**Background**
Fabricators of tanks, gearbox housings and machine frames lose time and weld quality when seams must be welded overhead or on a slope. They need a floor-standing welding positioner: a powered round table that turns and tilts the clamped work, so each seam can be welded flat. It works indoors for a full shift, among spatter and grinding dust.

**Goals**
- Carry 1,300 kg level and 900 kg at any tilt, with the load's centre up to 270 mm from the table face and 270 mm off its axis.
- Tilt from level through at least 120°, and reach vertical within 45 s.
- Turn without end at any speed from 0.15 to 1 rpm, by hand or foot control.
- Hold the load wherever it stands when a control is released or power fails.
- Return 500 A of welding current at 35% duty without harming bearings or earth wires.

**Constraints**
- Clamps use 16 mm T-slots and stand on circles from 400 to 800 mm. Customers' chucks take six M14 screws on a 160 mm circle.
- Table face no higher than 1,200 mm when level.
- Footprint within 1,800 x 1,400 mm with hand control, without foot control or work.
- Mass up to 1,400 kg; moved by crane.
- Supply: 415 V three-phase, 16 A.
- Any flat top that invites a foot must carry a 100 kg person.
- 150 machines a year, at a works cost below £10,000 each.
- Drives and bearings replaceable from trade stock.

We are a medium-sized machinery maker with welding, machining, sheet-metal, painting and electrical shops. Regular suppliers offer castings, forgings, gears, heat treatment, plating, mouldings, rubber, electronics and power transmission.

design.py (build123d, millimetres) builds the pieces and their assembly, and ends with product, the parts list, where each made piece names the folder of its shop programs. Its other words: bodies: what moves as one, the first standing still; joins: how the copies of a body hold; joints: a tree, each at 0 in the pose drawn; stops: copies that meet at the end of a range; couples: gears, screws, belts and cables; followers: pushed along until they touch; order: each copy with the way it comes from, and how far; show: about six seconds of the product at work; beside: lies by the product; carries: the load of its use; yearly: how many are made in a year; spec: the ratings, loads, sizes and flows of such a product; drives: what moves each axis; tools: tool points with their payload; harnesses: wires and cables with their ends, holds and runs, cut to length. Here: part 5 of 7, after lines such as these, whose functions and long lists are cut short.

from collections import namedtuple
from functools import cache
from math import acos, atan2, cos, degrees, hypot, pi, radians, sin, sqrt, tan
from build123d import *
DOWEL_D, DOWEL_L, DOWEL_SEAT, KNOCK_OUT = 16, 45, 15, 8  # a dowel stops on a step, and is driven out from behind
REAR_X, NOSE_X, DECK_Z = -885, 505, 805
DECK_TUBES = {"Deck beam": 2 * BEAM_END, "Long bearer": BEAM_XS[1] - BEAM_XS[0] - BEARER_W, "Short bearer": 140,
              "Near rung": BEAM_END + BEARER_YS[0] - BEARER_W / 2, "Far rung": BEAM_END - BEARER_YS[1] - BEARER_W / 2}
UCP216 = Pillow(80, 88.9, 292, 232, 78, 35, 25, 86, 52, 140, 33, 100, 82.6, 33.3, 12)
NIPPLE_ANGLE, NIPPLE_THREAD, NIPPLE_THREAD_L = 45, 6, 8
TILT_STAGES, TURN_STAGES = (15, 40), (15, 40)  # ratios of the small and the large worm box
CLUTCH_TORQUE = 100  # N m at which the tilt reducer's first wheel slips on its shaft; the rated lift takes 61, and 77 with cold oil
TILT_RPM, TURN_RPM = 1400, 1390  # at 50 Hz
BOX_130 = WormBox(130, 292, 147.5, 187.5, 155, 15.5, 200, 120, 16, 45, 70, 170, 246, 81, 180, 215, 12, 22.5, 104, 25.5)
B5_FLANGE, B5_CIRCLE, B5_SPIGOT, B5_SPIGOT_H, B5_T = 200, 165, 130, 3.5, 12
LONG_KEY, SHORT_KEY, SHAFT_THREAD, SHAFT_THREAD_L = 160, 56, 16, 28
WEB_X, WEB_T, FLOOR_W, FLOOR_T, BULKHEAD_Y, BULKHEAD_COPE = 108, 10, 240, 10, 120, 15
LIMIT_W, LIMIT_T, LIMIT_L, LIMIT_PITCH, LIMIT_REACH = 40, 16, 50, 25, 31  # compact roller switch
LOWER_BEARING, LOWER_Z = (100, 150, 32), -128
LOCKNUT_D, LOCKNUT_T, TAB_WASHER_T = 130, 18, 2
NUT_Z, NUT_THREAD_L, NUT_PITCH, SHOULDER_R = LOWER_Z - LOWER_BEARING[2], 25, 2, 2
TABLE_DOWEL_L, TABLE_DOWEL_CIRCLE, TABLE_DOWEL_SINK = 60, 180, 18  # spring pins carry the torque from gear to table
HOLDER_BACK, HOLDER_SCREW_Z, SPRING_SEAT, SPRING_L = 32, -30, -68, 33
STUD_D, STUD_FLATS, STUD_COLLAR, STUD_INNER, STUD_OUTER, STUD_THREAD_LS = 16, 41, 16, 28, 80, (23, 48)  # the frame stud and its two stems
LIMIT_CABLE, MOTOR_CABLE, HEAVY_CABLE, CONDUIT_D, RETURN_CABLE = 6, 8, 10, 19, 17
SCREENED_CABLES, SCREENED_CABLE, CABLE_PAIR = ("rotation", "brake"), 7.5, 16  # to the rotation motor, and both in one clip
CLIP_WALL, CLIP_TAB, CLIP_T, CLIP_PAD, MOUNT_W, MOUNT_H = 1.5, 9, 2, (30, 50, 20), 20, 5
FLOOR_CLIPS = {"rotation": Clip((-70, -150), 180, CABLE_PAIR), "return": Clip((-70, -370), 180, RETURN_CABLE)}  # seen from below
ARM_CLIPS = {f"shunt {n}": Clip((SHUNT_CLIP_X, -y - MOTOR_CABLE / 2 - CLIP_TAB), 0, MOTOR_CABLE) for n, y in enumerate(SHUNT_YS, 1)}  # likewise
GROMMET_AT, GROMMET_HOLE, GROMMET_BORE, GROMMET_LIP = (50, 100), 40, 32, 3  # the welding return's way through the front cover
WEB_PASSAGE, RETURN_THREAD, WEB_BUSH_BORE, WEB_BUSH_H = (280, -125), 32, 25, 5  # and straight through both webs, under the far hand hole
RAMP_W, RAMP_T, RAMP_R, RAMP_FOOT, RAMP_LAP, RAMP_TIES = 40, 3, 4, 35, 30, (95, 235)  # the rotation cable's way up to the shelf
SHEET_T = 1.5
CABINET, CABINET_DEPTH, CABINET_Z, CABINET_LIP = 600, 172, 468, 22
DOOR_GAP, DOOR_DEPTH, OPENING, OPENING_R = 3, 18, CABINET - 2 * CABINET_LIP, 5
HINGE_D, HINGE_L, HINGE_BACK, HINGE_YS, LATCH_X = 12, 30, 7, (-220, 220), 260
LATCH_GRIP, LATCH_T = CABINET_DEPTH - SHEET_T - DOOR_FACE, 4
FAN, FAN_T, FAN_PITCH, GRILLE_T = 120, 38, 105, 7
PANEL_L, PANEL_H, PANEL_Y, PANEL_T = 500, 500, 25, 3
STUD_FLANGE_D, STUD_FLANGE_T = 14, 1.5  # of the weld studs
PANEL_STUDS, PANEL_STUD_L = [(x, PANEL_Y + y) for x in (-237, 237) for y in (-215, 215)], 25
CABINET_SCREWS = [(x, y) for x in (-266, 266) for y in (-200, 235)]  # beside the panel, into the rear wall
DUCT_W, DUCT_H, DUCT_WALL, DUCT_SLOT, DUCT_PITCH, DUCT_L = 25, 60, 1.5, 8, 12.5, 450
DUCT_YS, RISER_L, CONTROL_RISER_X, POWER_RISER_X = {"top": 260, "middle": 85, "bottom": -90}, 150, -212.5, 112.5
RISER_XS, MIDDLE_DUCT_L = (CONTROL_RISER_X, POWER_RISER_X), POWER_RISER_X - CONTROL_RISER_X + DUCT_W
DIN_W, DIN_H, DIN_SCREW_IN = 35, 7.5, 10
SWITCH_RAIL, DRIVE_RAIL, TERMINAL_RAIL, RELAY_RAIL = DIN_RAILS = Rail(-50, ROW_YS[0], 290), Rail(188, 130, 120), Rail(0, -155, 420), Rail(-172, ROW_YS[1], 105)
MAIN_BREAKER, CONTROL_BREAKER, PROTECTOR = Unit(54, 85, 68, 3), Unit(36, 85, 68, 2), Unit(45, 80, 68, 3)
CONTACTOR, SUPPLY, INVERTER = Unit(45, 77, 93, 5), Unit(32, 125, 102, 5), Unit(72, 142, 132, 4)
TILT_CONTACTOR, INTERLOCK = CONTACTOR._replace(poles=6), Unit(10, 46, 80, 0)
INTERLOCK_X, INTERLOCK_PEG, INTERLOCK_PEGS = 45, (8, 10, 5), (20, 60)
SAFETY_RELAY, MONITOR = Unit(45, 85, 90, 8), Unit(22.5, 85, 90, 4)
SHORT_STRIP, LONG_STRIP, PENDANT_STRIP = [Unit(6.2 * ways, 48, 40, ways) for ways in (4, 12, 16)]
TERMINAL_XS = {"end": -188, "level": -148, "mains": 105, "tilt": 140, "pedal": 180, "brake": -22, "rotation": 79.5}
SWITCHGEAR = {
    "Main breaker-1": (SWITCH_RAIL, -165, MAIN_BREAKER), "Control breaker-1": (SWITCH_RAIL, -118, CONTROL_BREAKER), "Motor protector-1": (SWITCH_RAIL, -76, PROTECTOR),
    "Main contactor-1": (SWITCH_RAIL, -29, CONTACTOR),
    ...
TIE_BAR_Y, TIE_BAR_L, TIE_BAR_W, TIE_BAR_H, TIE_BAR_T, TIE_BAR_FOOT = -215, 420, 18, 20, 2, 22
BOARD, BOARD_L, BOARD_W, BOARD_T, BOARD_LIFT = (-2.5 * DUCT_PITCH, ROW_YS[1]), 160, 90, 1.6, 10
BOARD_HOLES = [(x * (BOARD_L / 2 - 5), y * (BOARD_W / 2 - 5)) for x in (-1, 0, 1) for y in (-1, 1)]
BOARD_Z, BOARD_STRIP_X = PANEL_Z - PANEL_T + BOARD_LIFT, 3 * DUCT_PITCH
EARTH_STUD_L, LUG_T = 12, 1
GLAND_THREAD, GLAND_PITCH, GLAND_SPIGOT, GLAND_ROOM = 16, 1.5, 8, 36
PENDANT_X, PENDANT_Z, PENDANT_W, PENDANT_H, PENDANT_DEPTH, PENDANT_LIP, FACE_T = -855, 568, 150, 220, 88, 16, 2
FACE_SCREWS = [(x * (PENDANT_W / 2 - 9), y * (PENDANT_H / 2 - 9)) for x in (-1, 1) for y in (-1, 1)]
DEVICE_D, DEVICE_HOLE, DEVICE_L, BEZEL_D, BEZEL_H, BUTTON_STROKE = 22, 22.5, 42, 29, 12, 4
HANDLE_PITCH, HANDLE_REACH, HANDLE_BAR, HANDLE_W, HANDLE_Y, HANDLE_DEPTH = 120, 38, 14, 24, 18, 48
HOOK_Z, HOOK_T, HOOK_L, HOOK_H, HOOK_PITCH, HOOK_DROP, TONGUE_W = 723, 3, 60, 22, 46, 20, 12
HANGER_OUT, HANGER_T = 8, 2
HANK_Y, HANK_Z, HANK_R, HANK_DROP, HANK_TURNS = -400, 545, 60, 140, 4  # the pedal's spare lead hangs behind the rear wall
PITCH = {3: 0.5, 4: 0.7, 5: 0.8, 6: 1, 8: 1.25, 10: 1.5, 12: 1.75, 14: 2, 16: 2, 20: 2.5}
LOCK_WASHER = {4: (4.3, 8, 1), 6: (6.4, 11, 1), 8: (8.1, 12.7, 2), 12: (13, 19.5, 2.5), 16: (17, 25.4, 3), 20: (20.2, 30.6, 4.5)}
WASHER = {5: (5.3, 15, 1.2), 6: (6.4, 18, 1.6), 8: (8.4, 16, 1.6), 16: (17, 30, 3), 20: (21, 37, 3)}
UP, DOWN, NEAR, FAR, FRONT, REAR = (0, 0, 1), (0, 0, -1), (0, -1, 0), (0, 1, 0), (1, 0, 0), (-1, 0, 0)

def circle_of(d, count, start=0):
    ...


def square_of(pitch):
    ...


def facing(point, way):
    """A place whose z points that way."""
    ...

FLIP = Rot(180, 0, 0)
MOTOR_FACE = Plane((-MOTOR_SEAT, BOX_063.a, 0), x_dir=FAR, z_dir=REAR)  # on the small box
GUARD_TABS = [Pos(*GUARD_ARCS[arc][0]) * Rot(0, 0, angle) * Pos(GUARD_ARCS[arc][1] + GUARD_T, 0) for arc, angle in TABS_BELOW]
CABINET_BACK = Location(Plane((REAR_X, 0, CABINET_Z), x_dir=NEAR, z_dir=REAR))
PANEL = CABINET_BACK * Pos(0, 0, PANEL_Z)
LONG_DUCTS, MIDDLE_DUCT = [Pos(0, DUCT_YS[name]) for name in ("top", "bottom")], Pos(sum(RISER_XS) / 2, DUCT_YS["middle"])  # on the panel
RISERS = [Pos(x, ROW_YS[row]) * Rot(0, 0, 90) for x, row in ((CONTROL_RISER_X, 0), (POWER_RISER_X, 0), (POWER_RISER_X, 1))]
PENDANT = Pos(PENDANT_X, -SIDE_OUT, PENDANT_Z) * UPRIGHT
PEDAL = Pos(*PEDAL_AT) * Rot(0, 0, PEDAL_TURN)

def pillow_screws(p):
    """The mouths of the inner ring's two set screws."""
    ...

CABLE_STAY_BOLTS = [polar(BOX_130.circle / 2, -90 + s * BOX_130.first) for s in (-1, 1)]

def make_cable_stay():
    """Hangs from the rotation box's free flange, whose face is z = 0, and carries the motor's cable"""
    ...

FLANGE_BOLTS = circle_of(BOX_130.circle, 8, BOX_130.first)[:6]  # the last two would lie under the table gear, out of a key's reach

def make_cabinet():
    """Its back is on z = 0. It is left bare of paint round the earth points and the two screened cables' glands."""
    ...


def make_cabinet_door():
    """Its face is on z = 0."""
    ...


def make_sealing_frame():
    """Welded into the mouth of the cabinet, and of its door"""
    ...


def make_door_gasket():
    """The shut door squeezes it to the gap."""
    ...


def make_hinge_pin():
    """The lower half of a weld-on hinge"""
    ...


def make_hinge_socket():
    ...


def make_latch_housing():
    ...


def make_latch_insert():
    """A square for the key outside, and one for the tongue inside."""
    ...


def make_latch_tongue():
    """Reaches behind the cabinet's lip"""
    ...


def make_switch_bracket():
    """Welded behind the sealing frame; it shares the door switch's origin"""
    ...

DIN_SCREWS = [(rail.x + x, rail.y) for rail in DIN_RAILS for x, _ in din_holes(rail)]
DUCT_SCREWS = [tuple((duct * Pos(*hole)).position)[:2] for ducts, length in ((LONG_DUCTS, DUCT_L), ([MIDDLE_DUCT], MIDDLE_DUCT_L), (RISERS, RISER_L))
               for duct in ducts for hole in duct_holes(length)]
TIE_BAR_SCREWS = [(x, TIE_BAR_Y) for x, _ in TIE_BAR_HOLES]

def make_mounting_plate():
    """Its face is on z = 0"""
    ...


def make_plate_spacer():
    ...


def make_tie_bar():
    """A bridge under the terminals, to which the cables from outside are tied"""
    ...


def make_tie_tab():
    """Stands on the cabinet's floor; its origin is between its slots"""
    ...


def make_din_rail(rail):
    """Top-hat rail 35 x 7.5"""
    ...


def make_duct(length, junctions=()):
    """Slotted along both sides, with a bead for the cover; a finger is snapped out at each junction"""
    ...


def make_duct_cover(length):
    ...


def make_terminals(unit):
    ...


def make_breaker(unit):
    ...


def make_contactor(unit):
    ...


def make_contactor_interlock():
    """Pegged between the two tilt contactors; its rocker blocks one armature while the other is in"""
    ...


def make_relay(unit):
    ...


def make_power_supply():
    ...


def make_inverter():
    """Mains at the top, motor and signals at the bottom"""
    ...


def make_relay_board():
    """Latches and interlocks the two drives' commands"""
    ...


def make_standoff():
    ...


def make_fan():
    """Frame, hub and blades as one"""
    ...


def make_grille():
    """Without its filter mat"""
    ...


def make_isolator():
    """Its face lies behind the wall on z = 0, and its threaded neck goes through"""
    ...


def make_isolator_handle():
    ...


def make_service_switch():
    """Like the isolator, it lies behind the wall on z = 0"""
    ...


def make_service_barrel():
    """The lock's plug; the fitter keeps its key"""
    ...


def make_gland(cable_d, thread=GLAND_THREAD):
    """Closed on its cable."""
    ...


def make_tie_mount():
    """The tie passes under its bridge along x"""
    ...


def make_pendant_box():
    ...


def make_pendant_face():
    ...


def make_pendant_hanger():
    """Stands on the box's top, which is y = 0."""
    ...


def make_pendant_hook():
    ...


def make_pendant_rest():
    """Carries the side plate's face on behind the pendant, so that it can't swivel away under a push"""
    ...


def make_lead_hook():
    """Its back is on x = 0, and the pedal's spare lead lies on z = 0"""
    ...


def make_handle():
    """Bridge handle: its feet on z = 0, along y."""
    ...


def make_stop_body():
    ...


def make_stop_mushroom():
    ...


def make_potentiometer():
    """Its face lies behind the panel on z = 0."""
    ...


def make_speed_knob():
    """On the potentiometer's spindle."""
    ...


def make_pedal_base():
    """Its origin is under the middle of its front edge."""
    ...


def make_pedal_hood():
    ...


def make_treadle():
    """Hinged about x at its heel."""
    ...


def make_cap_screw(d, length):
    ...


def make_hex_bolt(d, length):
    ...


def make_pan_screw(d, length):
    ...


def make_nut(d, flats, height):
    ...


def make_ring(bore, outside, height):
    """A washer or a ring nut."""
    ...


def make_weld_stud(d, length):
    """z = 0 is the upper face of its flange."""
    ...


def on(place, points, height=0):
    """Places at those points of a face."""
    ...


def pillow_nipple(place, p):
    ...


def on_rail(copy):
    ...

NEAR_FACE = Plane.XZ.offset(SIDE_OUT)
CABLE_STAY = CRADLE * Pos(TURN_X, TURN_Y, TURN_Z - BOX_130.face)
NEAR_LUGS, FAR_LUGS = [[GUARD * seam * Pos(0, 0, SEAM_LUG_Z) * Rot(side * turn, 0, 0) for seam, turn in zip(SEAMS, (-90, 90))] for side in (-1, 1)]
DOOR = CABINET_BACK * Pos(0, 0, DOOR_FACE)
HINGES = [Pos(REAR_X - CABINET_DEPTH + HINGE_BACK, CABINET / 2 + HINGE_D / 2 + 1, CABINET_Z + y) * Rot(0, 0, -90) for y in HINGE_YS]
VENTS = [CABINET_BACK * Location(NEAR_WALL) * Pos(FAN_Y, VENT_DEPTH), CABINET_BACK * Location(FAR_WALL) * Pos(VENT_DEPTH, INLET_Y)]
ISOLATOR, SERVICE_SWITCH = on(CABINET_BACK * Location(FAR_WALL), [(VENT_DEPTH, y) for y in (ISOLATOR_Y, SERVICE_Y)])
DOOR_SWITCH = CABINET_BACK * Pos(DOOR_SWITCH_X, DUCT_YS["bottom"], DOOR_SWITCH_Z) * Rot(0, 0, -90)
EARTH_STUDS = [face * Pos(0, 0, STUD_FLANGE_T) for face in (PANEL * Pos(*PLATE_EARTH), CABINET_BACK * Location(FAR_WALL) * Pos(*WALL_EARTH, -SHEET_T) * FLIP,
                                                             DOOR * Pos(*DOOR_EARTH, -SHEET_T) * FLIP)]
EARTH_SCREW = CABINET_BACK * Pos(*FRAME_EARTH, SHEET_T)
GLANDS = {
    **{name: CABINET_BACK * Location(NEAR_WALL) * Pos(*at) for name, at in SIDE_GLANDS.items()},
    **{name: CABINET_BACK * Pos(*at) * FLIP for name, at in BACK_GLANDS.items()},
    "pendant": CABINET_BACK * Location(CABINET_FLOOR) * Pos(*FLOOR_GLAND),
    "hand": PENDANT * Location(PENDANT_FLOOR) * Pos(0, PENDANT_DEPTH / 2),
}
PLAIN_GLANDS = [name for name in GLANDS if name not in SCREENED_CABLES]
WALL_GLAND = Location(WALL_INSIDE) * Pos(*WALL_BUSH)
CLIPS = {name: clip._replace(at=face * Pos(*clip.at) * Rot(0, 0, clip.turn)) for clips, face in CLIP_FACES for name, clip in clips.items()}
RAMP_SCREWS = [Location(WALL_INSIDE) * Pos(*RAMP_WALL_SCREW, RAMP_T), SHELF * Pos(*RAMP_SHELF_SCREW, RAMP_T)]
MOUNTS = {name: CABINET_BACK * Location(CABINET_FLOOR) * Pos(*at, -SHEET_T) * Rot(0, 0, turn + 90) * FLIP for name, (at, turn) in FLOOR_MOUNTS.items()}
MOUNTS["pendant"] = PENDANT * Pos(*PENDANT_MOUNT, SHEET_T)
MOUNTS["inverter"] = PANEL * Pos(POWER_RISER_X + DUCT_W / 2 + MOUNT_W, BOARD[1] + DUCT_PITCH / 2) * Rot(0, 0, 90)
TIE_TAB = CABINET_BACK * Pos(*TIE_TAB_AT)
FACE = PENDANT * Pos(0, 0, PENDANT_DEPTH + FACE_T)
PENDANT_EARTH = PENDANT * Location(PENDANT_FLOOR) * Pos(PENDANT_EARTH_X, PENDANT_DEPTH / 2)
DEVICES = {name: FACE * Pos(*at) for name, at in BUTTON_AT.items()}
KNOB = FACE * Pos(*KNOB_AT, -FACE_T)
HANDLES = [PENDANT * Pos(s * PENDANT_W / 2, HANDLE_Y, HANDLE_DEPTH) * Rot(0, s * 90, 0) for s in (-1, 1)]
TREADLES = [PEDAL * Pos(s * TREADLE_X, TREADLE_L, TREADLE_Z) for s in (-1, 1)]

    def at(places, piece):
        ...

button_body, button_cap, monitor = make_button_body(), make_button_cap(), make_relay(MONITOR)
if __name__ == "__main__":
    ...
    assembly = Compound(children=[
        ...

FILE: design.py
        *at(RAMP_SCREWS, make_cap_screw(6, 10)),  # Ramp screw
        CABLE_STAY * make_cable_stay(),  # Cable stay-1
        *at([place * FLIP for place in on(CABLE_STAY, CABLE_STAY_BOLTS, -RAMP_T)], make_hex_bolt(12, 20)),  # Cable stay bolt
        *at(MOUNTS.values(), make_tie_mount()),  # Tie mount

        CABINET_BACK * make_cabinet(),  # Cabinet-1
        DOOR * FLIP * make_cabinet_door(),  # Cabinet door-1
        *at([CABINET_BACK * Pos(0, 0, CABINET_DEPTH), DOOR * FLIP * Pos(0, 0, DOOR_DEPTH)], make_sealing_frame()),  # Sealing frame
        DOOR * FLIP * Pos(0, 0, DOOR_DEPTH) * make_door_gasket(),  # Door gasket-1
        *at(HINGES, make_hinge_pin()),  # Hinge pin
        *at(HINGES, make_hinge_socket()),  # Hinge socket
        DOOR * Pos(LATCH_X, 0) * make_latch_housing(),  # Latch housing-1
        DOOR * Pos(LATCH_X, 0) * make_latch_insert(),  # Latch insert-1
        DOOR * Pos(LATCH_X, 0, LATCH_GRIP) * make_latch_tongue(),  # Latch tongue-1
        DOOR * Pos(LATCH_X, 0, LATCH_GRIP - LATCH_T) * FLIP * make_ring(*WASHER[5]),  # Latch washer-1
        DOOR * Pos(LATCH_X, 0, LATCH_GRIP - LATCH_T - WASHER[5][2]) * FLIP * make_cap_screw(5, 10),  # Latch screw-1
        DOOR_SWITCH * make_switch_bracket(),  # Switch bracket-1
        *at([DOOR_SWITCH * facing((s * LIMIT_PITCH / 2, 4 - LIMIT_T / 2, 0), NEAR) for s in (-1, 1)], make_pan_screw(4, 16)),  # Interlock screw
        PANEL * make_mounting_plate(),  # Mounting plate-1
        *at(on(CABINET_BACK, PANEL_STUDS, SHEET_T + STUD_FLANGE_T), make_weld_stud(8, PANEL_STUD_L)),  # Panel stud
        *at(on(CABINET_BACK, PANEL_STUDS, SHEET_T + STUD_FLANGE_T), make_plate_spacer()),  # Plate spacer
        *at(on(PANEL, PANEL_STUDS), make_ring(*WASHER[8])),  # Panel washer
        *at(on(PANEL, PANEL_STUDS, WASHER[8][2]), make_nut(8, 13, 6.8)),  # Panel nut
        *at(on(CABINET_BACK, CABINET_SCREWS, SHEET_T), make_ring(*WASHER[8])),  # Cabinet washer
        *at(on(CABINET_BACK, CABINET_SCREWS, SHEET_T + WASHER[8][2]), make_cap_screw(8, 12)),  # Cabinet screw
        PANEL * Pos(*TERMINAL_RAIL[:2]) * make_din_rail(TERMINAL_RAIL),  # Long DIN rail-1
        PANEL * Pos(*SWITCH_RAIL[:2]) * make_din_rail(SWITCH_RAIL),  # Middle DIN rail-1
        PANEL * Pos(*DRIVE_RAIL[:2]) * make_din_rail(DRIVE_RAIL),  # Short DIN rail-1
        PANEL * Pos(*RELAY_RAIL[:2]) * make_din_rail(RELAY_RAIL),  # Relay DIN rail-1
        *at(on(PANEL, DIN_SCREWS, 1), make_pan_screw(4, 8)),  # DIN rail screw
        *at([PANEL * duct for duct in LONG_DUCTS], make_duct(DUCT_L, RISER_XS)),  # Long duct
        *at([PANEL * duct for duct in LONG_DUCTS], make_duct_cover(DUCT_L)),  # Long duct cover
        PANEL * MIDDLE_DUCT * make_duct(MIDDLE_DUCT_L, [x - MIDDLE_DUCT.position.X for x in RISER_XS]),  # Middle duct-1
        PANEL * MIDDLE_DUCT * make_duct_cover(MIDDLE_DUCT_L),  # Middle duct cover-1
        *at([PANEL * duct for duct in RISERS], make_duct(RISER_L)),  # Short duct
        *at([PANEL * duct for duct in RISERS], make_duct_cover(RISER_L)),  # Short duct cover
        *at(on(PANEL, DUCT_SCREWS, DUCT_WALL), make_pan_screw(4, 8)),  # Duct screw
        PANEL * Pos(0, TIE_BAR_Y) * make_tie_bar(),  # Tie bar-1
        *at(on(PANEL, TIE_BAR_SCREWS, TIE_BAR_T), make_pan_screw(4, 8)),  # Tie bar screw
        TIE_TAB * make_tie_tab(),  # Tie tab-1
        on_rail("Main breaker-1") * make_breaker(MAIN_BREAKER),  # Main breaker-1
        on_rail("Control breaker-1") * make_breaker(CONTROL_BREAKER),  # Control breaker-1
        on_rail("Motor protector-1") * make_breaker(PROTECTOR),  # Motor protector-1
        on_rail("Main contactor-1") * make_contactor(CONTACTOR),  # Main contactor-1
        *at([on_rail(f"Tilt contactor-{n}") for n in (1, 2)], make_contactor(TILT_CONTACTOR)),  # Tilt contactor
        PANEL * Pos(INTERLOCK_X, SWITCH_RAIL.y, DIN_H) * make_contactor_interlock(),  # Contactor interlock-1
        on_rail("Power supply-1") * make_power_supply(),  # Power supply-1
        on_rail("Inverter-1") * make_inverter(),  # Inverter-1
        on_rail("Phase relay-1") * monitor,  # Phase relay-1
        on_rail("Current relay-1") * monitor,  # Current relay-1
        on_rail("Safety relay-1") * make_relay(SAFETY_RELAY),  # Safety relay-1
        *at([on_rail(f"Terminal block-{n + 1}") for n in range(len(TERMINAL_XS))], make_terminals(SHORT_STRIP)),  # Terminal block
        on_rail("Pendant terminals-1") * make_terminals(PENDANT_STRIP),  # Pendant terminals-1
        on_rail("Earth bar-1") * make_terminals(LONG_STRIP),  # Earth bar-1
        CABINET_BACK * Pos(*BOARD, BOARD_Z) * make_relay_board(),  # Relay board-1
        *at(on(PANEL * Pos(*BOARD), BOARD_HOLES, -PANEL_T), make_standoff()),  # Standoff
        *at(on(CABINET_BACK * Pos(*BOARD), BOARD_HOLES, BOARD_Z + BOARD_T), make_pan_screw(3, 6)),  # Board screw
        *at(EARTH_STUDS, make_weld_stud(6, EARTH_STUD_L)),  # Earth stud
        *at([*EARTH_STUDS, EARTH_SCREW], make_ring(*LOCK_WASHER[6])),  # Stud lock washer
        *at([stud * Pos(0, 0, LOCK_WASHER[6][2] + LUG_T) for stud in EARTH_STUDS], make_nut(6, 10, 5.2)),  # Stud nut
        EARTH_SCREW * Pos(0, 0, LOCK_WASHER[6][2]) * make_cap_screw(6, 12),  # Frame earth screw-1
        VENTS[0] * Pos(0, 0, -SHEET_T) * make_fan(),  # Fan-1
        *at(VENTS, make_grille()),  # Grille
        *at([p for vent in VENTS for p in on(vent, square_of(FAN_PITCH), GRILLE_T)], make_pan_screw(4, 16)),  # Grille screw
        *at(on(VENTS[1] * FLIP, square_of(FAN_PITCH), SHEET_T), make_nut(4, 7, 3.2)),  # Grille nut
        ISOLATOR * Pos(0, 0, -SHEET_T) * make_isolator(),  # Isolator-1
        ISOLATOR * Pos(0, 0, -SHEET_T) * make_isolator_handle(),  # Isolator handle-1
        SERVICE_SWITCH * Pos(0, 0, -SHEET_T) * make_service_switch(),  # Service switch-1
        SERVICE_SWITCH * Pos(0, 0, -SHEET_T) * make_service_barrel(),  # Service barrel-1
        *at([GLANDS["level"], GLANDS["end"]], make_gland(LIMIT_CABLE)),  # Small gland
        *at([GLANDS["tilt"], WALL_GLAND], make_gland(MOTOR_CABLE)),  # Motor gland
        *at([GLANDS[name] for name in SCREENED_CABLES], make_gland(SCREENED_CABLE)),  # Screen gland
        *at([GLANDS[name] for name in ("mains", "pedal", "pendant", "hand")], make_gland(HEAVY_CABLE)),  # Large gland
        *at([GLANDS[name] * FLIP * Pos(0, 0, SHEET_T) for name in PLAIN_GLANDS], make_nut(GLAND_THREAD, 20, 4)),  # Gland nut
        *at([GLANDS[name] * FLIP * Pos(0, 0, SHEET_T) for name in SCREENED_CABLES], make_nut(GLAND_THREAD, 20, 4)),  # Screen nut

        Location(NEAR_FACE) * Pos(REAR_X, PENDANT_Z) * make_pendant_rest(),  # Pendant rest-1
        Pos(REAR_X, HANK_Y, HANK_Z) * make_lead_hook(),  # Lead hook-1
        Location(NEAR_FACE) * Pos(PENDANT_X, HOOK_Z) * make_pendant_hook(),  # Pendant hook-1
        *at(on(NEAR_FACE, [(PENDANT_X + s * HOOK_PITCH / 2, HOOK_Z) for s in (-1, 1)], HOOK_T), make_cap_screw(6, 12)),  # Hook screw
        PENDANT * make_pendant_box(),  # Pendant box-1
        PENDANT * Pos(0, PENDANT_H / 2, HANGER_OUT) * make_pendant_hanger(),  # Pendant hanger-1
        PENDANT_EARTH * FLIP * Pos(0, 0, SHEET_T) * make_pan_screw(4, 8),  # Pendant earth screw-1
        PENDANT_EARTH * make_ring(*LOCK_WASHER[4]),  # Earth lock washer-1
        PENDANT_EARTH * Pos(0, 0, LOCK_WASHER[4][2]) * make_nut(4, 7, 3.2),  # Earth nut-1
        FACE * make_pendant_face(),  # Pendant face-1
        *at(on(FACE, FACE_SCREWS), make_pan_screw(3.5, 9.5)),  # Face screw
        *at(HANDLES, make_handle()),  # Pendant handle
        *at([handle * FLIP * Pos(0, s * HANDLE_PITCH / 2, SHEET_T) for handle in HANDLES for s in (-1, 1)], make_cap_screw(6, 12)),  # Handle screw
        *at([DEVICES["forward"], DEVICES["reverse"]], button_body),  # White button
        *at([DEVICES["forward"], DEVICES["reverse"]], button_cap),  # White cap
        DEVICES["halt"] * button_body,  # Red button-1
        DEVICES["halt"] * button_cap,  # Red cap-1
        *at([DEVICES["tilt up"], DEVICES["tilt down"]], button_body),  # Black button
        *at([DEVICES["tilt up"], DEVICES["tilt down"]], button_cap),  # Black cap
        DEVICES["reset"] * button_body,  # Reset button-1
        DEVICES["reset"] * button_cap,  # Reset cap-1
        DEVICES["stop"] * make_stop_body(),  # Stop button-1
        DEVICES["stop"] * make_stop_mushroom(),  # Stop mushroom-1
        *at([d * FLIP * Pos(0, 0, FACE_T) for d in DEVICES.values()] + [DOOR * FLIP * Pos(LATCH_X, 0, SHEET_T), ISOLATOR, SERVICE_SWITCH], make_ring(DEVICE_D, 28, 6)),  # Ring nut
        KNOB * make_potentiometer(),  # Potentiometer-1
        KNOB * Pos(0, 0, FACE_T) * make_nut(10, 14, 2.5),  # Potentiometer nut-1
        KNOB * make_speed_knob(),  # Speed knob-1
        PEDAL * make_pedal_base(),  # Pedal base-1
        PEDAL * make_pedal_hood(),  # Pedal hood-1
        *at(TREADLES, make_treadle()),  # Treadle
    ])


# ================================================================ the product
def each(name, *numbers):
    """each("Foot", 6) is Foot-1 to Foot-6; each("Foot", 4, 6) is Foot-4 to Foot-6."""
    first, last = numbers if len(numbers) == 2 else (1, numbers[0])
    return [f"{name}-{n}" for n in range(first, last + 1)]


def point(place, *at):
    return [round(v, 3) for v in (place * Pos(*(at or (0, 0, 0)))).position]


def way(place, along=UP):
    return [round(v, 6) for v in (place * Pos(*along)).position - place.position]


def put(copies, source=None, travel=60):
    step = {"put": [copies] if isinstance(copies, str) else copies}
    return {**step, "from": list(source), "travel": travel} if source else step

def led(copies, *moves):
    """A step whose way in bends: its moves from the place outward."""
    return {**put(copies), "path": [list(move) for move in moves]}


def group(name, *steps):
    return {"group": name, "steps": list(steps)}


def made(material, finish, *names, **more):
    return {name: {"folder": name.lower().replace(" ", "_"), "material": material, "finish": finish, **more} for name in names}


def standard(size, finish, *names, **more):
    return {name: {"bought": size, "finish": finish, **more} for name in names}


def bought(name, material, finish, grams, threads=()):
    return {"bought": name, "material": material, "finish": finish, "grams": grams, **({"threads": list(threads)} if threads else {})}


def threads(places, d, depth, pitch=None, male=False):
    """Threads that run from each place along its -z."""
    return [{"male": male, "d": d, "pitch": pitch or PITCH[d], "from": point(place), "to": point(place, 0, 0, -depth)} for place in places]


GREY, BLUE, GREEN, BLACK = "#7f889a paint", "#1f5cb8 paint", "#6f9c92 paint", "blackened steel"
MILD, SHEET, ALLOY, BRASS, PLASTIC = "mild steel S235", "steel DC01", "alloy steel 42CrMo4", "brass CW617N", "PA6"
REDUCER_PARTS = ("large case", "small case", "output wheel", "middle shaft", "input worm")


def drive_pieces(axis, stages, motor, motor_grams, option=""):
    reducer = f"double worm gear reducer 063/130, ratio {stages[0]} x {stages[1]}, hollow shaft 45{option}"
    flange_holes = threads([hole for side in (Plane.XY, FLIP) for hole in on(side, circle_of(BOX_130.circle, 8, BOX_130.first), BOX_130.face)], BOX_130.thread, 2 * BOX_130.thread)
    return {
        f"{axis} large case": bought(reducer, "cast iron", BLUE, 31000, flange_holes),
        f"{axis} small case": bought(reducer, "aluminium A380", BLUE, 3700, threads(on(MOTOR_FACE, circle_of(B5_CIRCLE, 4, 45)), 10, B5_T)),
        f"{axis} output wheel": bought(reducer, "bronze CuSn12", "steel", 13500),
        f"{axis} middle shaft": bought(reducer, "case-hardening steel 20MnCr5", BLACK, 6000),
        f"{axis} input worm": bought(reducer, "case-hardening steel 20MnCr5", "steel", 800),
        f"{axis} motor case": bought(motor, "aluminium A380", BLUE, 0.75 * motor_grams),
        f"{axis} motor shaft": bought(motor, "steel C45", "steel", 0.25 * motor_grams),
    }


def pillow_pieces(name, p, size, grams):
    unit = f"pillow block bearing {size}"
    return {
        f"{name} housing": bought(unit, "cast iron", GREEN, 0.68 * grams, threads([pillow_nipple(Pos(), p)], NIPPLE_THREAD, NIPPLE_THREAD_L)),
        f"{name} outer ring": bought(unit, "bearing steel 100Cr6", "steel", 0.13 * grams),
        f"{name} seal": bought(unit, SHEET, BLACK, 0.005 * grams),
        f"{name} inner ring": bought(unit, "bearing steel 100Cr6", "chrome", 0.18 * grams, threads(pillow_screws(p), p.screw, (p.collar - p.bore) / 2)),
    }


DEVICE_THREAD = threads([Pos()], DEVICE_D, 14, 1, male=True)


def button_pieces(colour, contact):
    unit = f"push button switch 22 mm, {colour.lower()}, spring return, 1 {contact}, 24 V 2 A"
    return {f"{colour} button": bought(unit, "zinc", "chrome", 35, DEVICE_THREAD), f"{colour} cap": bought(unit, "PC", f"{colour.lower()} plastic", 3)}


STEADY_UNIT = "sealed spherical roller bearing 22211-2RS, 55 x 100 x 31"
LIMIT_SWITCH = "roller plunger limit switch, 1 NO + 1 NC, 24 V 2 A, with cable"
BRUSH_UNIT = "brush holder 25 x 32 with spring and copper-graphite brush, 150 A"
LATCH, HINGE = "quarter-turn cabinet latch with square key", "weld-on hinge 60 x 12"
MAIN_SWITCH = "lockable rotary isolator switch, 3 poles, 415 V 16 A"
KEY_SWITCH = "key switch 22 mm, 2 positions, key withdrawn only when off, 1 NO, 24 V 2 A"
STOP = "emergency stop switch 22 mm, latching, 2 NC, 24 V 2 A"
RESET = "illuminated push button switch 22 mm, spring return, 1 NO, white LED 24 V 0.5 W"
POT = "potentiometer 10k 2 W with knob"
FOOT_SWITCH = "twin foot switch with hood, spring return, 24 V 2 A"
RAIL_NAMES = {"Long DIN rail": TERMINAL_RAIL, "Middle DIN rail": SWITCH_RAIL, "Short DIN rail": DRIVE_RAIL, "Relay DIN rail": RELAY_RAIL}
GLAND_NAMES = {"Small gland": (LIMIT_CABLE, GLAND_THREAD, 7), "Motor gland": (MOTOR_CABLE, GLAND_THREAD, 7),
               "Large gland": (HEAVY_CABLE, GLAND_THREAD, 7), "Return gland": ("15 to 21", RETURN_THREAD, 30)}  # cable, thread, grams
CLIP_NAMES = {MOTOR_CABLE: "Motor cable clip", CABLE_PAIR: "Rotation cable clip", CONDUIT_D: "Conduit clip", RETURN_CABLE: "Return cable clip"}
DUCTS = {"Long duct": (DUCT_L, len(LONG_DUCTS)), "Middle duct": (MIDDLE_DUCT_L, 1), "Short duct": (RISER_L, len(RISERS))}  # length, copies
GUARD_PARTS = ("gear guard", "guard floor", "guard lid")
GUARD_HALVES = {"Near": dict(zip((1, 4, 5), GUARD_TABS[:1] + NEAR_LUGS)), "Far": dict(zip((2, 3, 6, 7), GUARD_TABS[1:] + FAR_LUGS))}  # their tabs' numbers and places

PIECES = {
    **made(MILD, GREY, "Nose cap", "Tail cap", "Cross tube", "Near side plate", "Far side plate", "Stiffener", "Knee doubler", "Rear wall", "Shelf", "Shelf rib",
           "Lifting eye", "Near bearing pad", "Far bearing pad", "Pad stop", "Clip pad", "Deck cover", "Drive base", "Reducer pad", "Pedestal", "Cradle top", "Near cheek", "Far cheek",
           "Cradle web", "Cradle bulkhead", "Cradle floor", "Drive pad", "Sector end plate", "End cover", "Guard tab", "Bracket bar", "Bracket arm", "Brush bracket", "Bracket gusset",
           "Pendant rest", "Lead hook", *DECK_TUBES),
    **made(SHEET, GREY, "Front cover", *[f"{side} {part}" for side in GUARD_HALVES for part in GUARD_PARTS], "Pinion guard", "Pinion guard plate",
           "Cabinet", "Cabinet door", "Sealing frame", "Switch bracket", "Tie tab", "Pendant box", "Pendant hanger"),
    **made(MILD, "#2b2b2d paint", "Sector web", "Reducer stay", "Cable stay"),
    **made("structural steel S355", GREY, "Rail", "Foot", "Bearing tube"),
    **made("structural steel S355", "#2b2b2d paint", "Stop dog"),
    **made("structural steel S355", "steel", "Trunnion"),
    **made("steel C45", "steel", "Sector rim", "Table gear"),
    **made("steel C45", "steel", "Spindle", threads=threads([Pos(0, 0, NUT_Z)], LOWER_BEARING[0], NUT_THREAD_L, NUT_PITCH, male=True)),
    **made(ALLOY, "steel", "Tilt shaft", "Rotation shaft", "Tilt pinion", "Rotation pinion"),
    **made(MILD, "zinc steel", "End washer", "Limit cam", "Plate spacer", "Pendant hook", "Switch carrier"),
    **made(SHEET, "steel", "Reducer shim"),
    **made("phenolic laminate", "brown plastic", "Bracket insulator", "Stud lock plate"),
    **made("cast iron GJL-300", "steel", "Table"),
    **made("aluminium 5052-H32", "white paint", "Name plate"),
    **made("aluminium 5052-H32", "aluminium", "Dial"),
    **made("stainless steel 304", "stainless steel", "Pointer", "Pendant face"),
    **made("galvanised steel DX51D", "zinc steel", "Mounting plate", "Tie bar", "Cable ramp"),
    **made("copper", "copper", "Bus bar"),
    **made("brass C360", "brass", "Frame stud", threads=[thread for end, length in zip((Pos(0, 0, STUD_COLLAR + STUD_INNER), FLIP * Pos(0, 0, STUD_OUTER)), STUD_THREAD_LS)
                                                        for thread in threads([end], STUD_D, length, male=True)]),
    **made("foam", "black rubber", "Door gasket"),
    **made("FR4", "green plastic", "Relay board"),

    **drive_pieces("Tilt", TILT_STAGES, f"three-phase brake motor IEC 90 B5, 415 V 1.1 kW, {TILT_RPM} rpm", 18000,
                   f", torque limiter in the first stage set to {CLUTCH_TORQUE} N m"),
    **drive_pieces("Rotation", TURN_STAGES, f"three-phase brake motor IEC 80 B5, 415 V 0.75 kW, {TURN_RPM} rpm, inverter duty, with thermal switch"
                                            " and spring-set 8 N m brake (24 V coil with varistor)", 14000),
    **pillow_pieces("Pillow", UCP216, "UCP216", 9000),
    "Steady inner ring": bought(STEADY_UNIT, "bearing steel 100Cr6", "steel", 620),
    "Steady outer ring": bought(STEADY_UNIT, "bearing steel 100Cr6", "steel", 380),
    "Upper bearing cone": bought("tapered roller bearing 32022", "bearing steel 100Cr6", "steel", 2100),
    "Upper bearing cup": bought("tapered roller bearing 32022", "bearing steel 100Cr6", "steel", 950),
    "Lower bearing cone": bought("tapered roller bearing 32020", "bearing steel 100Cr6", "steel", 1300),
    "Lower bearing cup": bought("tapered roller bearing 32020", "bearing steel 100Cr6", "steel", 600),
    "Upper seal": bought("lip seal 130 x 170 x 12", "rubber NBR", "black rubber", 150),
    "Lower seal": bought("lip seal 80 x 100 x 10", "rubber NBR", "black rubber", 45),
    "Locknut": bought("bearing locknut KM20", "steel C45", BLACK, 700, threads([Pos(0, 0, LOCKNUT_T)], LOWER_BEARING[0], LOCKNUT_T, NUT_PITCH)),
    "Tab washer": bought("tab washer MB20", SHEET, "steel", 70),
    "End lock washer": bought("wedge-locking washer pair DIN25201 M16", "steel C45", "zinc steel", 7),
    "Flange lock washer": bought("wedge-locking washer pair DIN25201 M12", "steel C45", "zinc steel", 3),
    "Table dowel": bought(f"slotted spring pin ISO8752 {DOWEL_D}x{TABLE_DOWEL_L}", "spring steel", BLACK, 55),
    "Bracket bush": bought("flanged insulating bush for M8", "phenolic laminate", "brown plastic", 1),
    "Stud bush": bought("flanged insulating bush for M16", "phenolic laminate", "brown plastic", 9),
    "Frame stud washer": bought("heavy washer DIN7349 M16", MILD, "zinc steel", 48),
    "Conical washer": bought("conical spring washer DIN6796 M16", "spring steel", "zinc steel", 30),
    "Pillow lock washer": bought("spring lock washer DIN7980 M20", "spring steel", BLACK, 13),
    "Deck lock washer": bought("spring lock washer DIN7980 M8", "spring steel", BLACK, 1.1),
    "Long key": bought(f"parallel key DIN6885 14x9x{LONG_KEY}", "steel C45", "steel", 155),
    "Short key": bought(f"parallel key DIN6885 AB 14x9x{SHORT_KEY}", "steel C45", "steel", 54),
    "Grease nipple": bought("grease nipple M6", MILD, "zinc steel", 4, threads([Pos()], 6, 6, male=True)),
    "Limit switch": bought(LIMIT_SWITCH, "zinc", "dark grey paint", 150),
    "Limit plunger": bought(LIMIT_SWITCH, "stainless steel 304", "steel", 15),
    "Brush holder": bought(BRUSH_UNIT, "brass CC754S", "brass", 420, threads([facing((-HOLDER_BACK, 0, HOLDER_SCREW_Z), REAR)], 8, 14)),
    "Brush": bought(BRUSH_UNIT, "graphite", "#5a3d36 plastic", 220),
    "Brush spring": bought(BRUSH_UNIT, "stainless spring steel 301", "steel", 3),
    "Brush lead": bought(BRUSH_UNIT, "copper", "black rubber", 50),
    "Brush terminal": bought(BRUSH_UNIT, "copper", "zinc steel", 10),

    "Hinge pin": bought(HINGE, MILD, GREY, 40),
    "Hinge socket": bought(HINGE, MILD, GREY, 30),
    "Latch housing": bought(LATCH, "zinc", "chrome", 35, DEVICE_THREAD),
    "Latch insert": bought(LATCH, "zinc", "chrome", 20, threads([Pos(0, 0, LATCH_GRIP - LATCH_T) * FLIP], 5, 12)),
    "Latch tongue": bought(LATCH, MILD, "zinc steel", 20),
    "Latch washer": bought("large washer DIN9021 M5", MILD, "zinc steel", 1.5),
    "Lock plate washer": bought("large washer DIN9021 M6", MILD, "zinc steel", 2.8),
    **{name: bought(f"DIN rail 35 x 7.5 x {rail.length}", "galvanised steel DX51D", "zinc steel", round(0.36 * rail.length)) for name, rail in RAIL_NAMES.items()},
    **{name: bought(f"slotted wiring duct {DUCT_W} x {DUCT_H} x {length}", "PVC", "grey plastic", round(0.2 * length)) for name, (length, _) in DUCTS.items()},
    **{f"{name} cover": bought(f"wiring duct cover {DUCT_W} x {length}", "PVC", "grey plastic", round(0.05 * length)) for name, (length, _) in DUCTS.items()},
    "Main breaker": bought("circuit breaker, 3 poles, 415 V C10", PLASTIC, "white plastic", 330),
    "Control breaker": bought("circuit breaker, 2 poles, 415 V C2", PLASTIC, "white plastic", 220),
    "Power supply": bought("DIN rail power supply, 415 V to 24 V, 60 W", "aluminium 5052-H32", "aluminium", 450),
    "Main contactor": bought("contactor, 3 poles + 1 NC mirror contact, 415 V 9 A, coil 24 V", PLASTIC, "grey plastic", 480),
    "Tilt contactor": bought("contactor, 3 poles + 2 NC mirror contacts, 415 V 9 A, coil 24 V", PLASTIC, "grey plastic", 500),
    "Contactor interlock": bought("mechanical interlock for a reversing pair", PLASTIC, "grey plastic", 30),
    "Inverter": bought("vector frequency inverter, 415 V 1.5 kW 4.1 A, with built-in braking resistor, brake relay and DIN rail clip", "PC-ABS", "black plastic", 1300),
    "Safety relay": bought("emergency stop safety relay, 24 V, two channels with cross-fault detection, monitored reset, 2 NO", PLASTIC, "yellow plastic", 270),
    "Phase relay": bought("phase sequence and phase loss relay, 415 V, 1 NO", PLASTIC, "grey plastic", 110),
    "Current relay": bought("overcurrent relay 0.5 to 5 A at 415 V, with start delay, 24 V supply, 1 NC", PLASTIC, "grey plastic", 130),
    "Motor protector": bought("motor protection breaker, 415 V, 2.5 to 4 A", PLASTIC, "grey plastic", 260),
    "Terminal block": bought("DIN rail terminal block, 4 ways, 4 mm2", PLASTIC, "grey plastic", 40),
    "Pendant terminals": bought("DIN rail terminal block, 16 ways, 4 mm2", PLASTIC, "grey plastic", 170),
    "Earth bar": bought("DIN rail earth terminal bar, 12 ways, 4 mm2", PLASTIC, "#7fb539 plastic", 160),
    "Earth stud": bought(f"earthing weld stud M6 x {EARTH_STUD_L} with flange", MILD, "copper", 4.5, threads([Pos(0, 0, EARTH_STUD_L)], 6, EARTH_STUD_L, male=True)),
    "Panel stud": bought(f"weld stud M8 x {PANEL_STUD_L} with flange", MILD, "copper", 10, threads([Pos(0, 0, PANEL_STUD_L)], 8, PANEL_STUD_L, male=True)),
    "Stud lock washer": bought("serrated lock washer DIN6798 M6", "spring steel", "zinc steel", 0.4),
    "Fan": bought("fan 120 x 38, 24 V 5 W", "PBT-GF30", "black plastic", 250, threads(on(Plane.XY, square_of(FAN_PITCH)), 4, FAN_T)),
    "Grille": bought("fan grille 120 with filter mat", "ABS", "black plastic", 45),
    "Isolator": bought(MAIN_SWITCH, PLASTIC, "grey plastic", 150, threads([Pos(0, 0, 10)], DEVICE_D, 10, 1, male=True)),
    "Isolator handle": bought(MAIN_SWITCH, PLASTIC, "red plastic", 25),
    "Service switch": bought(KEY_SWITCH, PLASTIC, "grey plastic", 55, threads([Pos(0, 0, 10)], DEVICE_D, 10, 1, male=True)),
    "Service barrel": bought(KEY_SWITCH, "zinc", "chrome", 25),
    **{name: bought(f"cable gland M{thread} x {GLAND_PITCH} for {d} mm cable", PLASTIC, "black plastic", grams, threads([Pos()], thread, GLAND_SPIGOT, GLAND_PITCH, male=True))
       for name, (d, thread, grams) in GLAND_NAMES.items()},
    "Screen gland": bought(f"EMC cable gland M{GLAND_THREAD} x {GLAND_PITCH} for {SCREENED_CABLE} mm screened cable", "brass C360", "chrome", 28,
                           threads([Pos()], GLAND_THREAD, GLAND_SPIGOT, GLAND_PITCH, male=True)),
    # its teeth, which bite into the cabinet's bare sheet, are left out
    "Screen nut": bought("EMC gland lock nut M16 x 1.5 with cutting teeth", "brass C360", "chrome", 5, threads([Pos(0, 0, 4)], GLAND_THREAD, 4, GLAND_PITCH)),
    "Gland nut": bought("gland lock nut M16 x 1.5", PLASTIC, "black plastic", 1, threads([Pos(0, 0, 4)], GLAND_THREAD, 4, GLAND_PITCH)),
    **{name: bought(f"rubber-lined cable P-clip DIN3016 {d} mm", MILD, "zinc steel", round(3 + 0.7 * d)) for d, name in CLIP_NAMES.items()},
    "Tie mount": bought(f"self-adhesive cable tie mount {MOUNT_W} x {MOUNT_W}", PLASTIC, "white plastic", 0.9),
    "Grommet": bought(f"cable grommet {GROMMET_BORE} mm for a hole of {GROMMET_HOLE}", "rubber NBR", "black rubber", 7),
    "Web bush": bought(f"threaded cable bush M{RETURN_THREAD} x {GLAND_PITCH}", PLASTIC, "black plastic", 7, threads([Pos()], RETURN_THREAD, WEB_T, GLAND_PITCH, male=True)),
    "Pendant handle": bought("bridge handle 120, M6 inserts", "PA6-GF30", "black plastic", 45, threads(on(FLIP, [(0, s * HANDLE_PITCH / 2) for s in (-1, 1)]), 6, 14)),
    **button_pieces("White", "NO"), **button_pieces("Red", "NC"), **button_pieces("Black", "NO"),
    "Reset button": bought(RESET, "PC", "white plastic", 25, DEVICE_THREAD),
    "Reset cap": bought(RESET, "PC", "white plastic", 3),
    "Stop button": bought(STOP, PLASTIC, "yellow plastic", 35, DEVICE_THREAD),
    "Stop mushroom": bought(STOP, PLASTIC, "#f03a48 plastic", 15),
    "Ring nut": bought("panel ring nut M22 x 1", PLASTIC, "black plastic", 2, threads([Pos(0, 0, 6)], DEVICE_D, 6, 1)),
    "Potentiometer": bought(POT, "zinc", "zinc steel", 25, threads([Pos(0, 0, 8)], 10, 8, 0.75, male=True)),
    "Speed knob": bought(POT, "bakelite", "black plastic", 12),
    "Potentiometer nut": bought("panel nut M10 x 0.75", MILD, "zinc steel", 2, threads([Pos(0, 0, 2.5)], 10, 2.5, 0.75)),
    "Earth lock washer": bought("serrated lock washer DIN6798 M4", "spring steel", "zinc steel", 0.15),
    "Pedal base": bought(FOOT_SWITCH, "aluminium A380", "#b4b6b8 paint", 800),
    "Pedal hood": bought(FOOT_SWITCH, "aluminium A380", "#ff9410 paint", 520),
    "Treadle": bought(FOOT_SWITCH, "aluminium A380", "#c4c4c6 paint", 70),

    **standard("ISO4026 M20x20", "zinc steel", "Levelling screw"),
    **standard("ISO4026 M12x60", BLACK, "Jack screw"),
    **standard("ISO4026 M12x10", BLACK, "Pillow set screw"),
    **standard("ISO4026 M6x16", BLACK, "Cam set screw"),
    **standard("ISO7089 M8", BLACK, "Deck washer", "Bracket washer"),
    **standard("ISO7089 M8", "zinc steel", "Cabinet washer", "Panel washer"),
    **standard("ISO7089 M16", "zinc steel", "Base washer"),
    **standard("ISO7089 M20", BLACK, "Pillow washer"),
    **standard("ISO4017 M10x25", "zinc steel", "Motor bolt", "Stay screw"),
    **standard("ISO4017 M14x25", "zinc steel", "Stay bolt"),
    **standard("ISO4017 M14x35", "zinc steel", "Reducer foot bolt"),
    **standard("ISO4017 M16x35", "zinc steel", "End bolt"),
    **standard("ISO4017 M16x55", "zinc steel", "Base bolt"),
    **standard("ISO4017 M12x20", "zinc steel", "Cable stay bolt"),
    **standard("ISO4017 M12x40", "zinc steel", "Bracket stud"),
    **standard("ISO4032 M12", "zinc steel", "Bracket stud nut"),
    **standard("ISO4032 M16", "brass", "Frame stud nut", material=BRASS),  # the welding set's lead goes between the two
    **standard("ISO4762 M5x10", BLACK, "Pointer screw", "Latch screw"),
    **standard("ISO4762 M6x10", BLACK, "Clip screw", "Ramp screw"),
    **standard("ISO4762 M6x12", BLACK, "Front cover screw", "Dial screw", "Guard screw", "Pinion guard screw", "Hook screw", "Handle screw", "Carrier screw"),
    **standard("ISO4762 M6x12", "zinc steel", "Frame earth screw"),
    **standard("ISO4762 M6x16", BLACK, "Seam screw"),
    **standard("ISO4762 M6x20", BLACK, "Lock plate screw"),
    **standard("ISO4762 M8x12", "zinc steel", "Cabinet screw"),
    **standard("ISO4762 M8x20", BLACK, "Deck screw", "Holder screw"),
    **standard("ISO4762 M8x20", "zinc steel", "Shunt screw"),
    **standard("ISO4762 M8x25", BLACK, "End cover screw"),
    **standard("ISO4762 M8x30", BLACK, "Bracket screw"),
    **standard("ISO4762 M12x35", BLACK, "Sector bolt", "Gear bolt"),
    **standard("ISO4762 M12x50", BLACK, "Reducer flange bolt"),
    **standard("ISO4762 M12x90", BLACK, "Table bolt"),
    **standard("ISO4762 M20x70", BLACK, "Pillow bolt"),
    **standard("ISO7045 M3x6", "zinc steel", "Name plate screw", "Board screw"),
    **standard("ISO7045 M4x8", "zinc steel", "DIN rail screw", "Duct screw", "Tie bar screw", "Pendant earth screw"),
    **standard("ISO7045 M4x16", BLACK, "Grille screw", "Interlock screw"),
    **standard("ISO7045 M4x35", "zinc steel", "Limit switch screw"),
    **standard("ISO4032 M4", "zinc steel", "Grille nut", "Earth nut"),
    **standard("ISO4032 M6", "zinc steel", "Stud nut", "Seam nut"),
    **standard("ISO4032 M8", "zinc steel", "Panel nut"),
    **standard("TAPPING 3.5x9.5", "zinc steel", "Face screw"),
    **standard("ISO2338 16x45", "steel", "Sector dowel", "Base dowel"),
    **standard("STANDOFF M3x10", "zinc steel", "Standoff"),
}

SIDE_PLATES, BEARING_PADS, CHEEKS = [[f"{side} {name}-1" for side in ("Near", "Far")] for name in ("side plate", "bearing pad", "cheek")]
RAIL_UNITS = {f"{name}-1": [copy for copy, (on_which, *_) in SWITCHGEAR.items() if on_which == rail] for name, rail in RAIL_NAMES.items()}


def joined(how, one, *others):
    return [[other, one, how] for other in others]


JOINS = [  # the studs are welded with the stud gun, all else by MIG fillets, whose beads are left out
    *[join for n, (plate, pad) in enumerate(zip(SIDE_PLATES, BEARING_PADS), 1) for join in (
        *joined("weld", f"Rail-{n}", f"Nose cap-{n}", f"Tail cap-{n}", *each("Foot", 3 * n - 2, 3 * n), *each("Cross tube", 4), plate, f"Lifting eye-{2 * n}"),
        *joined("weld", plate, f"Stiffener-{n}", f"Knee doubler-{n}", pad, f"Lifting eye-{2 * n - 1}", "Rear wall-1", "Shelf-1", *each("Shelf rib", 2)),
        *joined("weld", pad, f"Pad stop-{n}"))],
    *joined("weld", "Shelf-1", *each("Shelf rib", 2)),
    *joined("weld", "Far side plate-1", "Clip pad-1"),
    *joined("weld", "Near side plate-1", "Pendant rest-1"),
    *joined("weld", "Rear wall-1", "Lead hook-1"),
    *joined("weld", "Deck beam-1", *each("Long bearer", 2)),
    *joined("weld", "Deck beam-2", *each("Long bearer", 3), "Short bearer-1"),
    *joined("weld", "Long bearer-3", "Near rung-1"),
    *joined("weld", "Short bearer-1", "Far rung-1"),
    *joined("weld", "Deck cover-1", *each("Deck beam", 2), *each("Long bearer", 3), "Short bearer-1", "Near rung-1", "Far rung-1"),  # in stitches
    *joined("weld", "Drive base-1", "Pedestal-1", *each("Reducer pad", 2)),
    *joined("weld", "Pinion guard plate-1", "Pinion guard-1"),
    *joined("weld", "Cradle top-1", *CHEEKS, *each("Cradle web", 2), "Bearing tube-1", "Drive pad-1"),
    *joined("weld", "Cradle floor-1", *CHEEKS, *each("Cradle web", 2), "Bearing tube-1"),
    *[join for n, plate in enumerate(CHEEKS, 1) for join in joined("weld", plate, f"Trunnion-{n}", *each("Cradle web", 2))],
    *[join for plate in each("Cradle bulkhead", 2) for join in joined("weld", plate, "Cradle top-1", *each("Cradle web", 2))],
    *joined("weld", "Sector rim-1", "Sector web-1", *each("Sector end plate", 2)),
    *joined("weld", "Sector web-1", *each("Stop dog", 2)),
    *[join for side, tabs in GUARD_HALVES.items()
      for join in joined("weld", *[f"{side} {part}-1" for part in GUARD_PARTS], *[f"Guard tab-{n}" for n in tabs])],
    *joined("weld", "Bracket arm-1", "Bracket bar-1", "Brush bracket-1", "Bracket gusset-1"),
    *joined("weld", "Brush bracket-1", "Bracket gusset-1"),
    *joined("weld", "Cabinet-1", "Sealing frame-1", *each("Hinge pin", 2), "Earth stud-2", *each("Panel stud", 4), "Tie tab-1"),
    *joined("weld", "Sealing frame-1", "Switch bracket-1"),
    *joined("weld", "Mounting plate-1", "Earth stud-1"),
    *joined("weld", "Cabinet door-1", "Sealing frame-2", *each("Hinge socket", 2), "Earth stud-3"),
    *joined("weld", "Pendant box-1", "Pendant hanger-1"),
    *joined("press", "Bearing tube-1", "Upper bearing cup-1", "Lower bearing cup-1", "Upper seal-1"),
    *joined("press", "Spindle-1", "Upper bearing cone-1", *each("Table dowel", 2)),
    *joined("press", "End cover-1", "Lower seal-1"),
    *[join for n in (1, 2) for join in joined("press", f"Pillow outer ring-{n}", *each("Pillow seal", 2 * n - 1, 2 * n))],
    *joined("press", "Tilt shaft-1", "Steady inner ring-1", "Tilt pinion-1"),
    *joined("press", "Rotation shaft-1", "Rotation pinion-1"),
    *joined("press", "Near cheek-1", *each("Sector dowel", 2)),
    *joined("press", "Shelf-1", *each("Base dowel", 2)),
    *joined("press", "Mounting plate-1", *each("Standoff", len(BOARD_HOLES))),  # they clinch themselves in
    *joined("glue", "Sealing frame-2", "Door gasket-1"),
    *joined("glue", "Cabinet-1", *each("Tie mount", 2)),
    *joined("glue", "Pendant box-1", "Tie mount-3"),
    *joined("glue", "Mounting plate-1", "Tie mount-4"),
    *joined("snap", "Front cover-1", "Grommet-1"),
    *[join for rail, units in RAIL_UNITS.items() for join in joined("snap", rail, *units)],
    *[[f"{name} cover-{n + 1}", f"{name}-{n + 1}", "snap"] for name, (_, copies) in DUCTS.items() for n in range(copies)],
    *joined("rests", "Pendant hook-1", "Pendant hanger-1"),
]

CAPS = {"forward": "White cap-1", "reverse": "White cap-2", "halt": "Red cap-1", "tilt up": "Black cap-1", "tilt down": "Black cap-2",
        "reset": "Reset cap-1", "stop": "Stop mushroom-1"}
BEZELS = {"forward": "White button-1", "reverse": "White button-2", "halt": "Red button-1", "tilt up": "Black button-1", "tilt down": "Black button-2",
          "reset": "Reset button-1", "stop": "Stop button-1"}
BRUSH_PARTS = ("Brush holder", "Brush", "Brush spring", "Brush lead", "Brush terminal")


def clip_copies(name):
    """That clip, and its screw."""
    alike = [other for other, clip in CLIPS.items() if clip.d == CLIPS[name].d]
    return f"{CLIP_NAMES[CLIPS[name].d]}-{alike.index(name) + 1}", f"Clip screw-{list(CLIPS).index(name) + 1}"


BODIES = {
    "frame": ["Rail-1"],
    "cradle": ["Cradle top-1", *CHEEKS, *each("Cradle web", 2), *each("Cradle bulkhead", 2), "Cradle floor-1", "Bearing tube-1", *each("Trunnion", 2), "Drive pad-1",
               "Front cover-1", *each("Front cover screw", 6), "Sector web-1", "Sector rim-1", *each("Sector end plate", 2), *each("Sector bolt", 6), *each("Sector dowel", 2),
               *each("Stop dog", 2), "Dial-1", "Dial screw-1", *each("Limit cam", 2), *each("Cam set screw", 4), *each("Pillow inner ring", 2), *each("Pillow set screw", 4),
               "Rotation large case-1", "Rotation small case-1", "Rotation motor case-1", *each("Motor bolt", 5, 8),
               *each("Reducer flange bolt", len(FLANGE_BOLTS)), *each("Flange lock washer", len(FLANGE_BOLTS)),
               "Upper bearing cup-1", "Lower bearing cup-1", "Upper seal-1", "Lower seal-1", "End cover-1", *each("End cover screw", 6), *each("Grease nipple", 3, 4),
               *[f"{side} {part}-1" for side in GUARD_HALVES for part in GUARD_PARTS], *each("Guard tab", 7), *each("Guard screw", 3), *each("Seam screw", 2), *each("Seam nut", 2),
               "Bracket bar-1", "Bracket arm-1", "Brush bracket-1", "Bracket gusset-1", "Bracket insulator-1", *each("Bracket bush", 2), *each("Bracket washer", 2),
               *each("Bracket screw", 2), "Bus bar-1", *each("Shunt screw", 4), "Bracket stud-1", "Bracket stud nut-1", "Grommet-1", "Web bush-1", "Return gland-1",
               "Cable stay-1", *each("Cable stay bolt", 2), *[copy for name in (*FLOOR_CLIPS, *ARM_CLIPS) for copy in clip_copies(name)],
               *[copy for name in (*BRUSH_PARTS, "Holder screw") for copy in each(name, 4)]],  # the brushes slide in their holders as they wear
    "table": ["Table-1", *each("Table bolt", 8), "Spindle-1", "Table gear-1", *each("Gear bolt", 8), *each("Table dowel", 2),
              "Upper bearing cone-1", "Lower bearing cone-1", "Tab washer-1", "Locknut-1"],
    "tilt pinion": ["Tilt pinion-1", "Tilt shaft-1", "Tilt output wheel-1", "Long key-1", *each("Short key", 2), *each("End washer", 2), *each("End lock washer", 2),
                    *each("End bolt", 2), "Steady inner ring-1"],
    "tilt middle shaft": ["Tilt middle shaft-1"],
    "tilt rotor": ["Tilt motor shaft-1", "Tilt input worm-1"],
    "rotation pinion": ["Rotation pinion-1", "Rotation shaft-1", "Rotation output wheel-1", "Long key-2", *each("Short key", 3, 4), *each("End washer", 3, 4),
                        *each("End lock washer", 3, 4), *each("End bolt", 3, 4)],
    "rotation middle shaft": ["Rotation middle shaft-1"],
    "rotation rotor": ["Rotation motor shaft-1", "Rotation input worm-1"],
    "level switch": ["Limit plunger-1"],
    "end switch": ["Limit plunger-2"],
    "door switch": ["Limit plunger-3"],
    "door": ["Cabinet door-1", "Sealing frame-2", "Door gasket-1", *each("Hinge socket", 2), "Latch housing-1", "Ring nut-8", "Earth stud-3", "Stud lock washer-3", "Stud nut-3"],
    "latch": ["Latch insert-1", "Latch tongue-1", "Latch washer-1", "Latch screw-1"],
    "isolator": ["Isolator handle-1"],
    "service key": ["Service barrel-1"],
    "speed knob": ["Speed knob-1"],
    **{f"{name} button": [cap] for name, cap in CAPS.items()},
    "left treadle": ["Treadle-1"],
    "right treadle": ["Treadle-2"],
}


def joint(name, kind, base, place, along=UP, **more):
    """A joint that moves the body of the same name."""
    return {"name": name, "type": kind, "on": base, "moves": name, "at": point(place), "axis": way(place, along), **more}
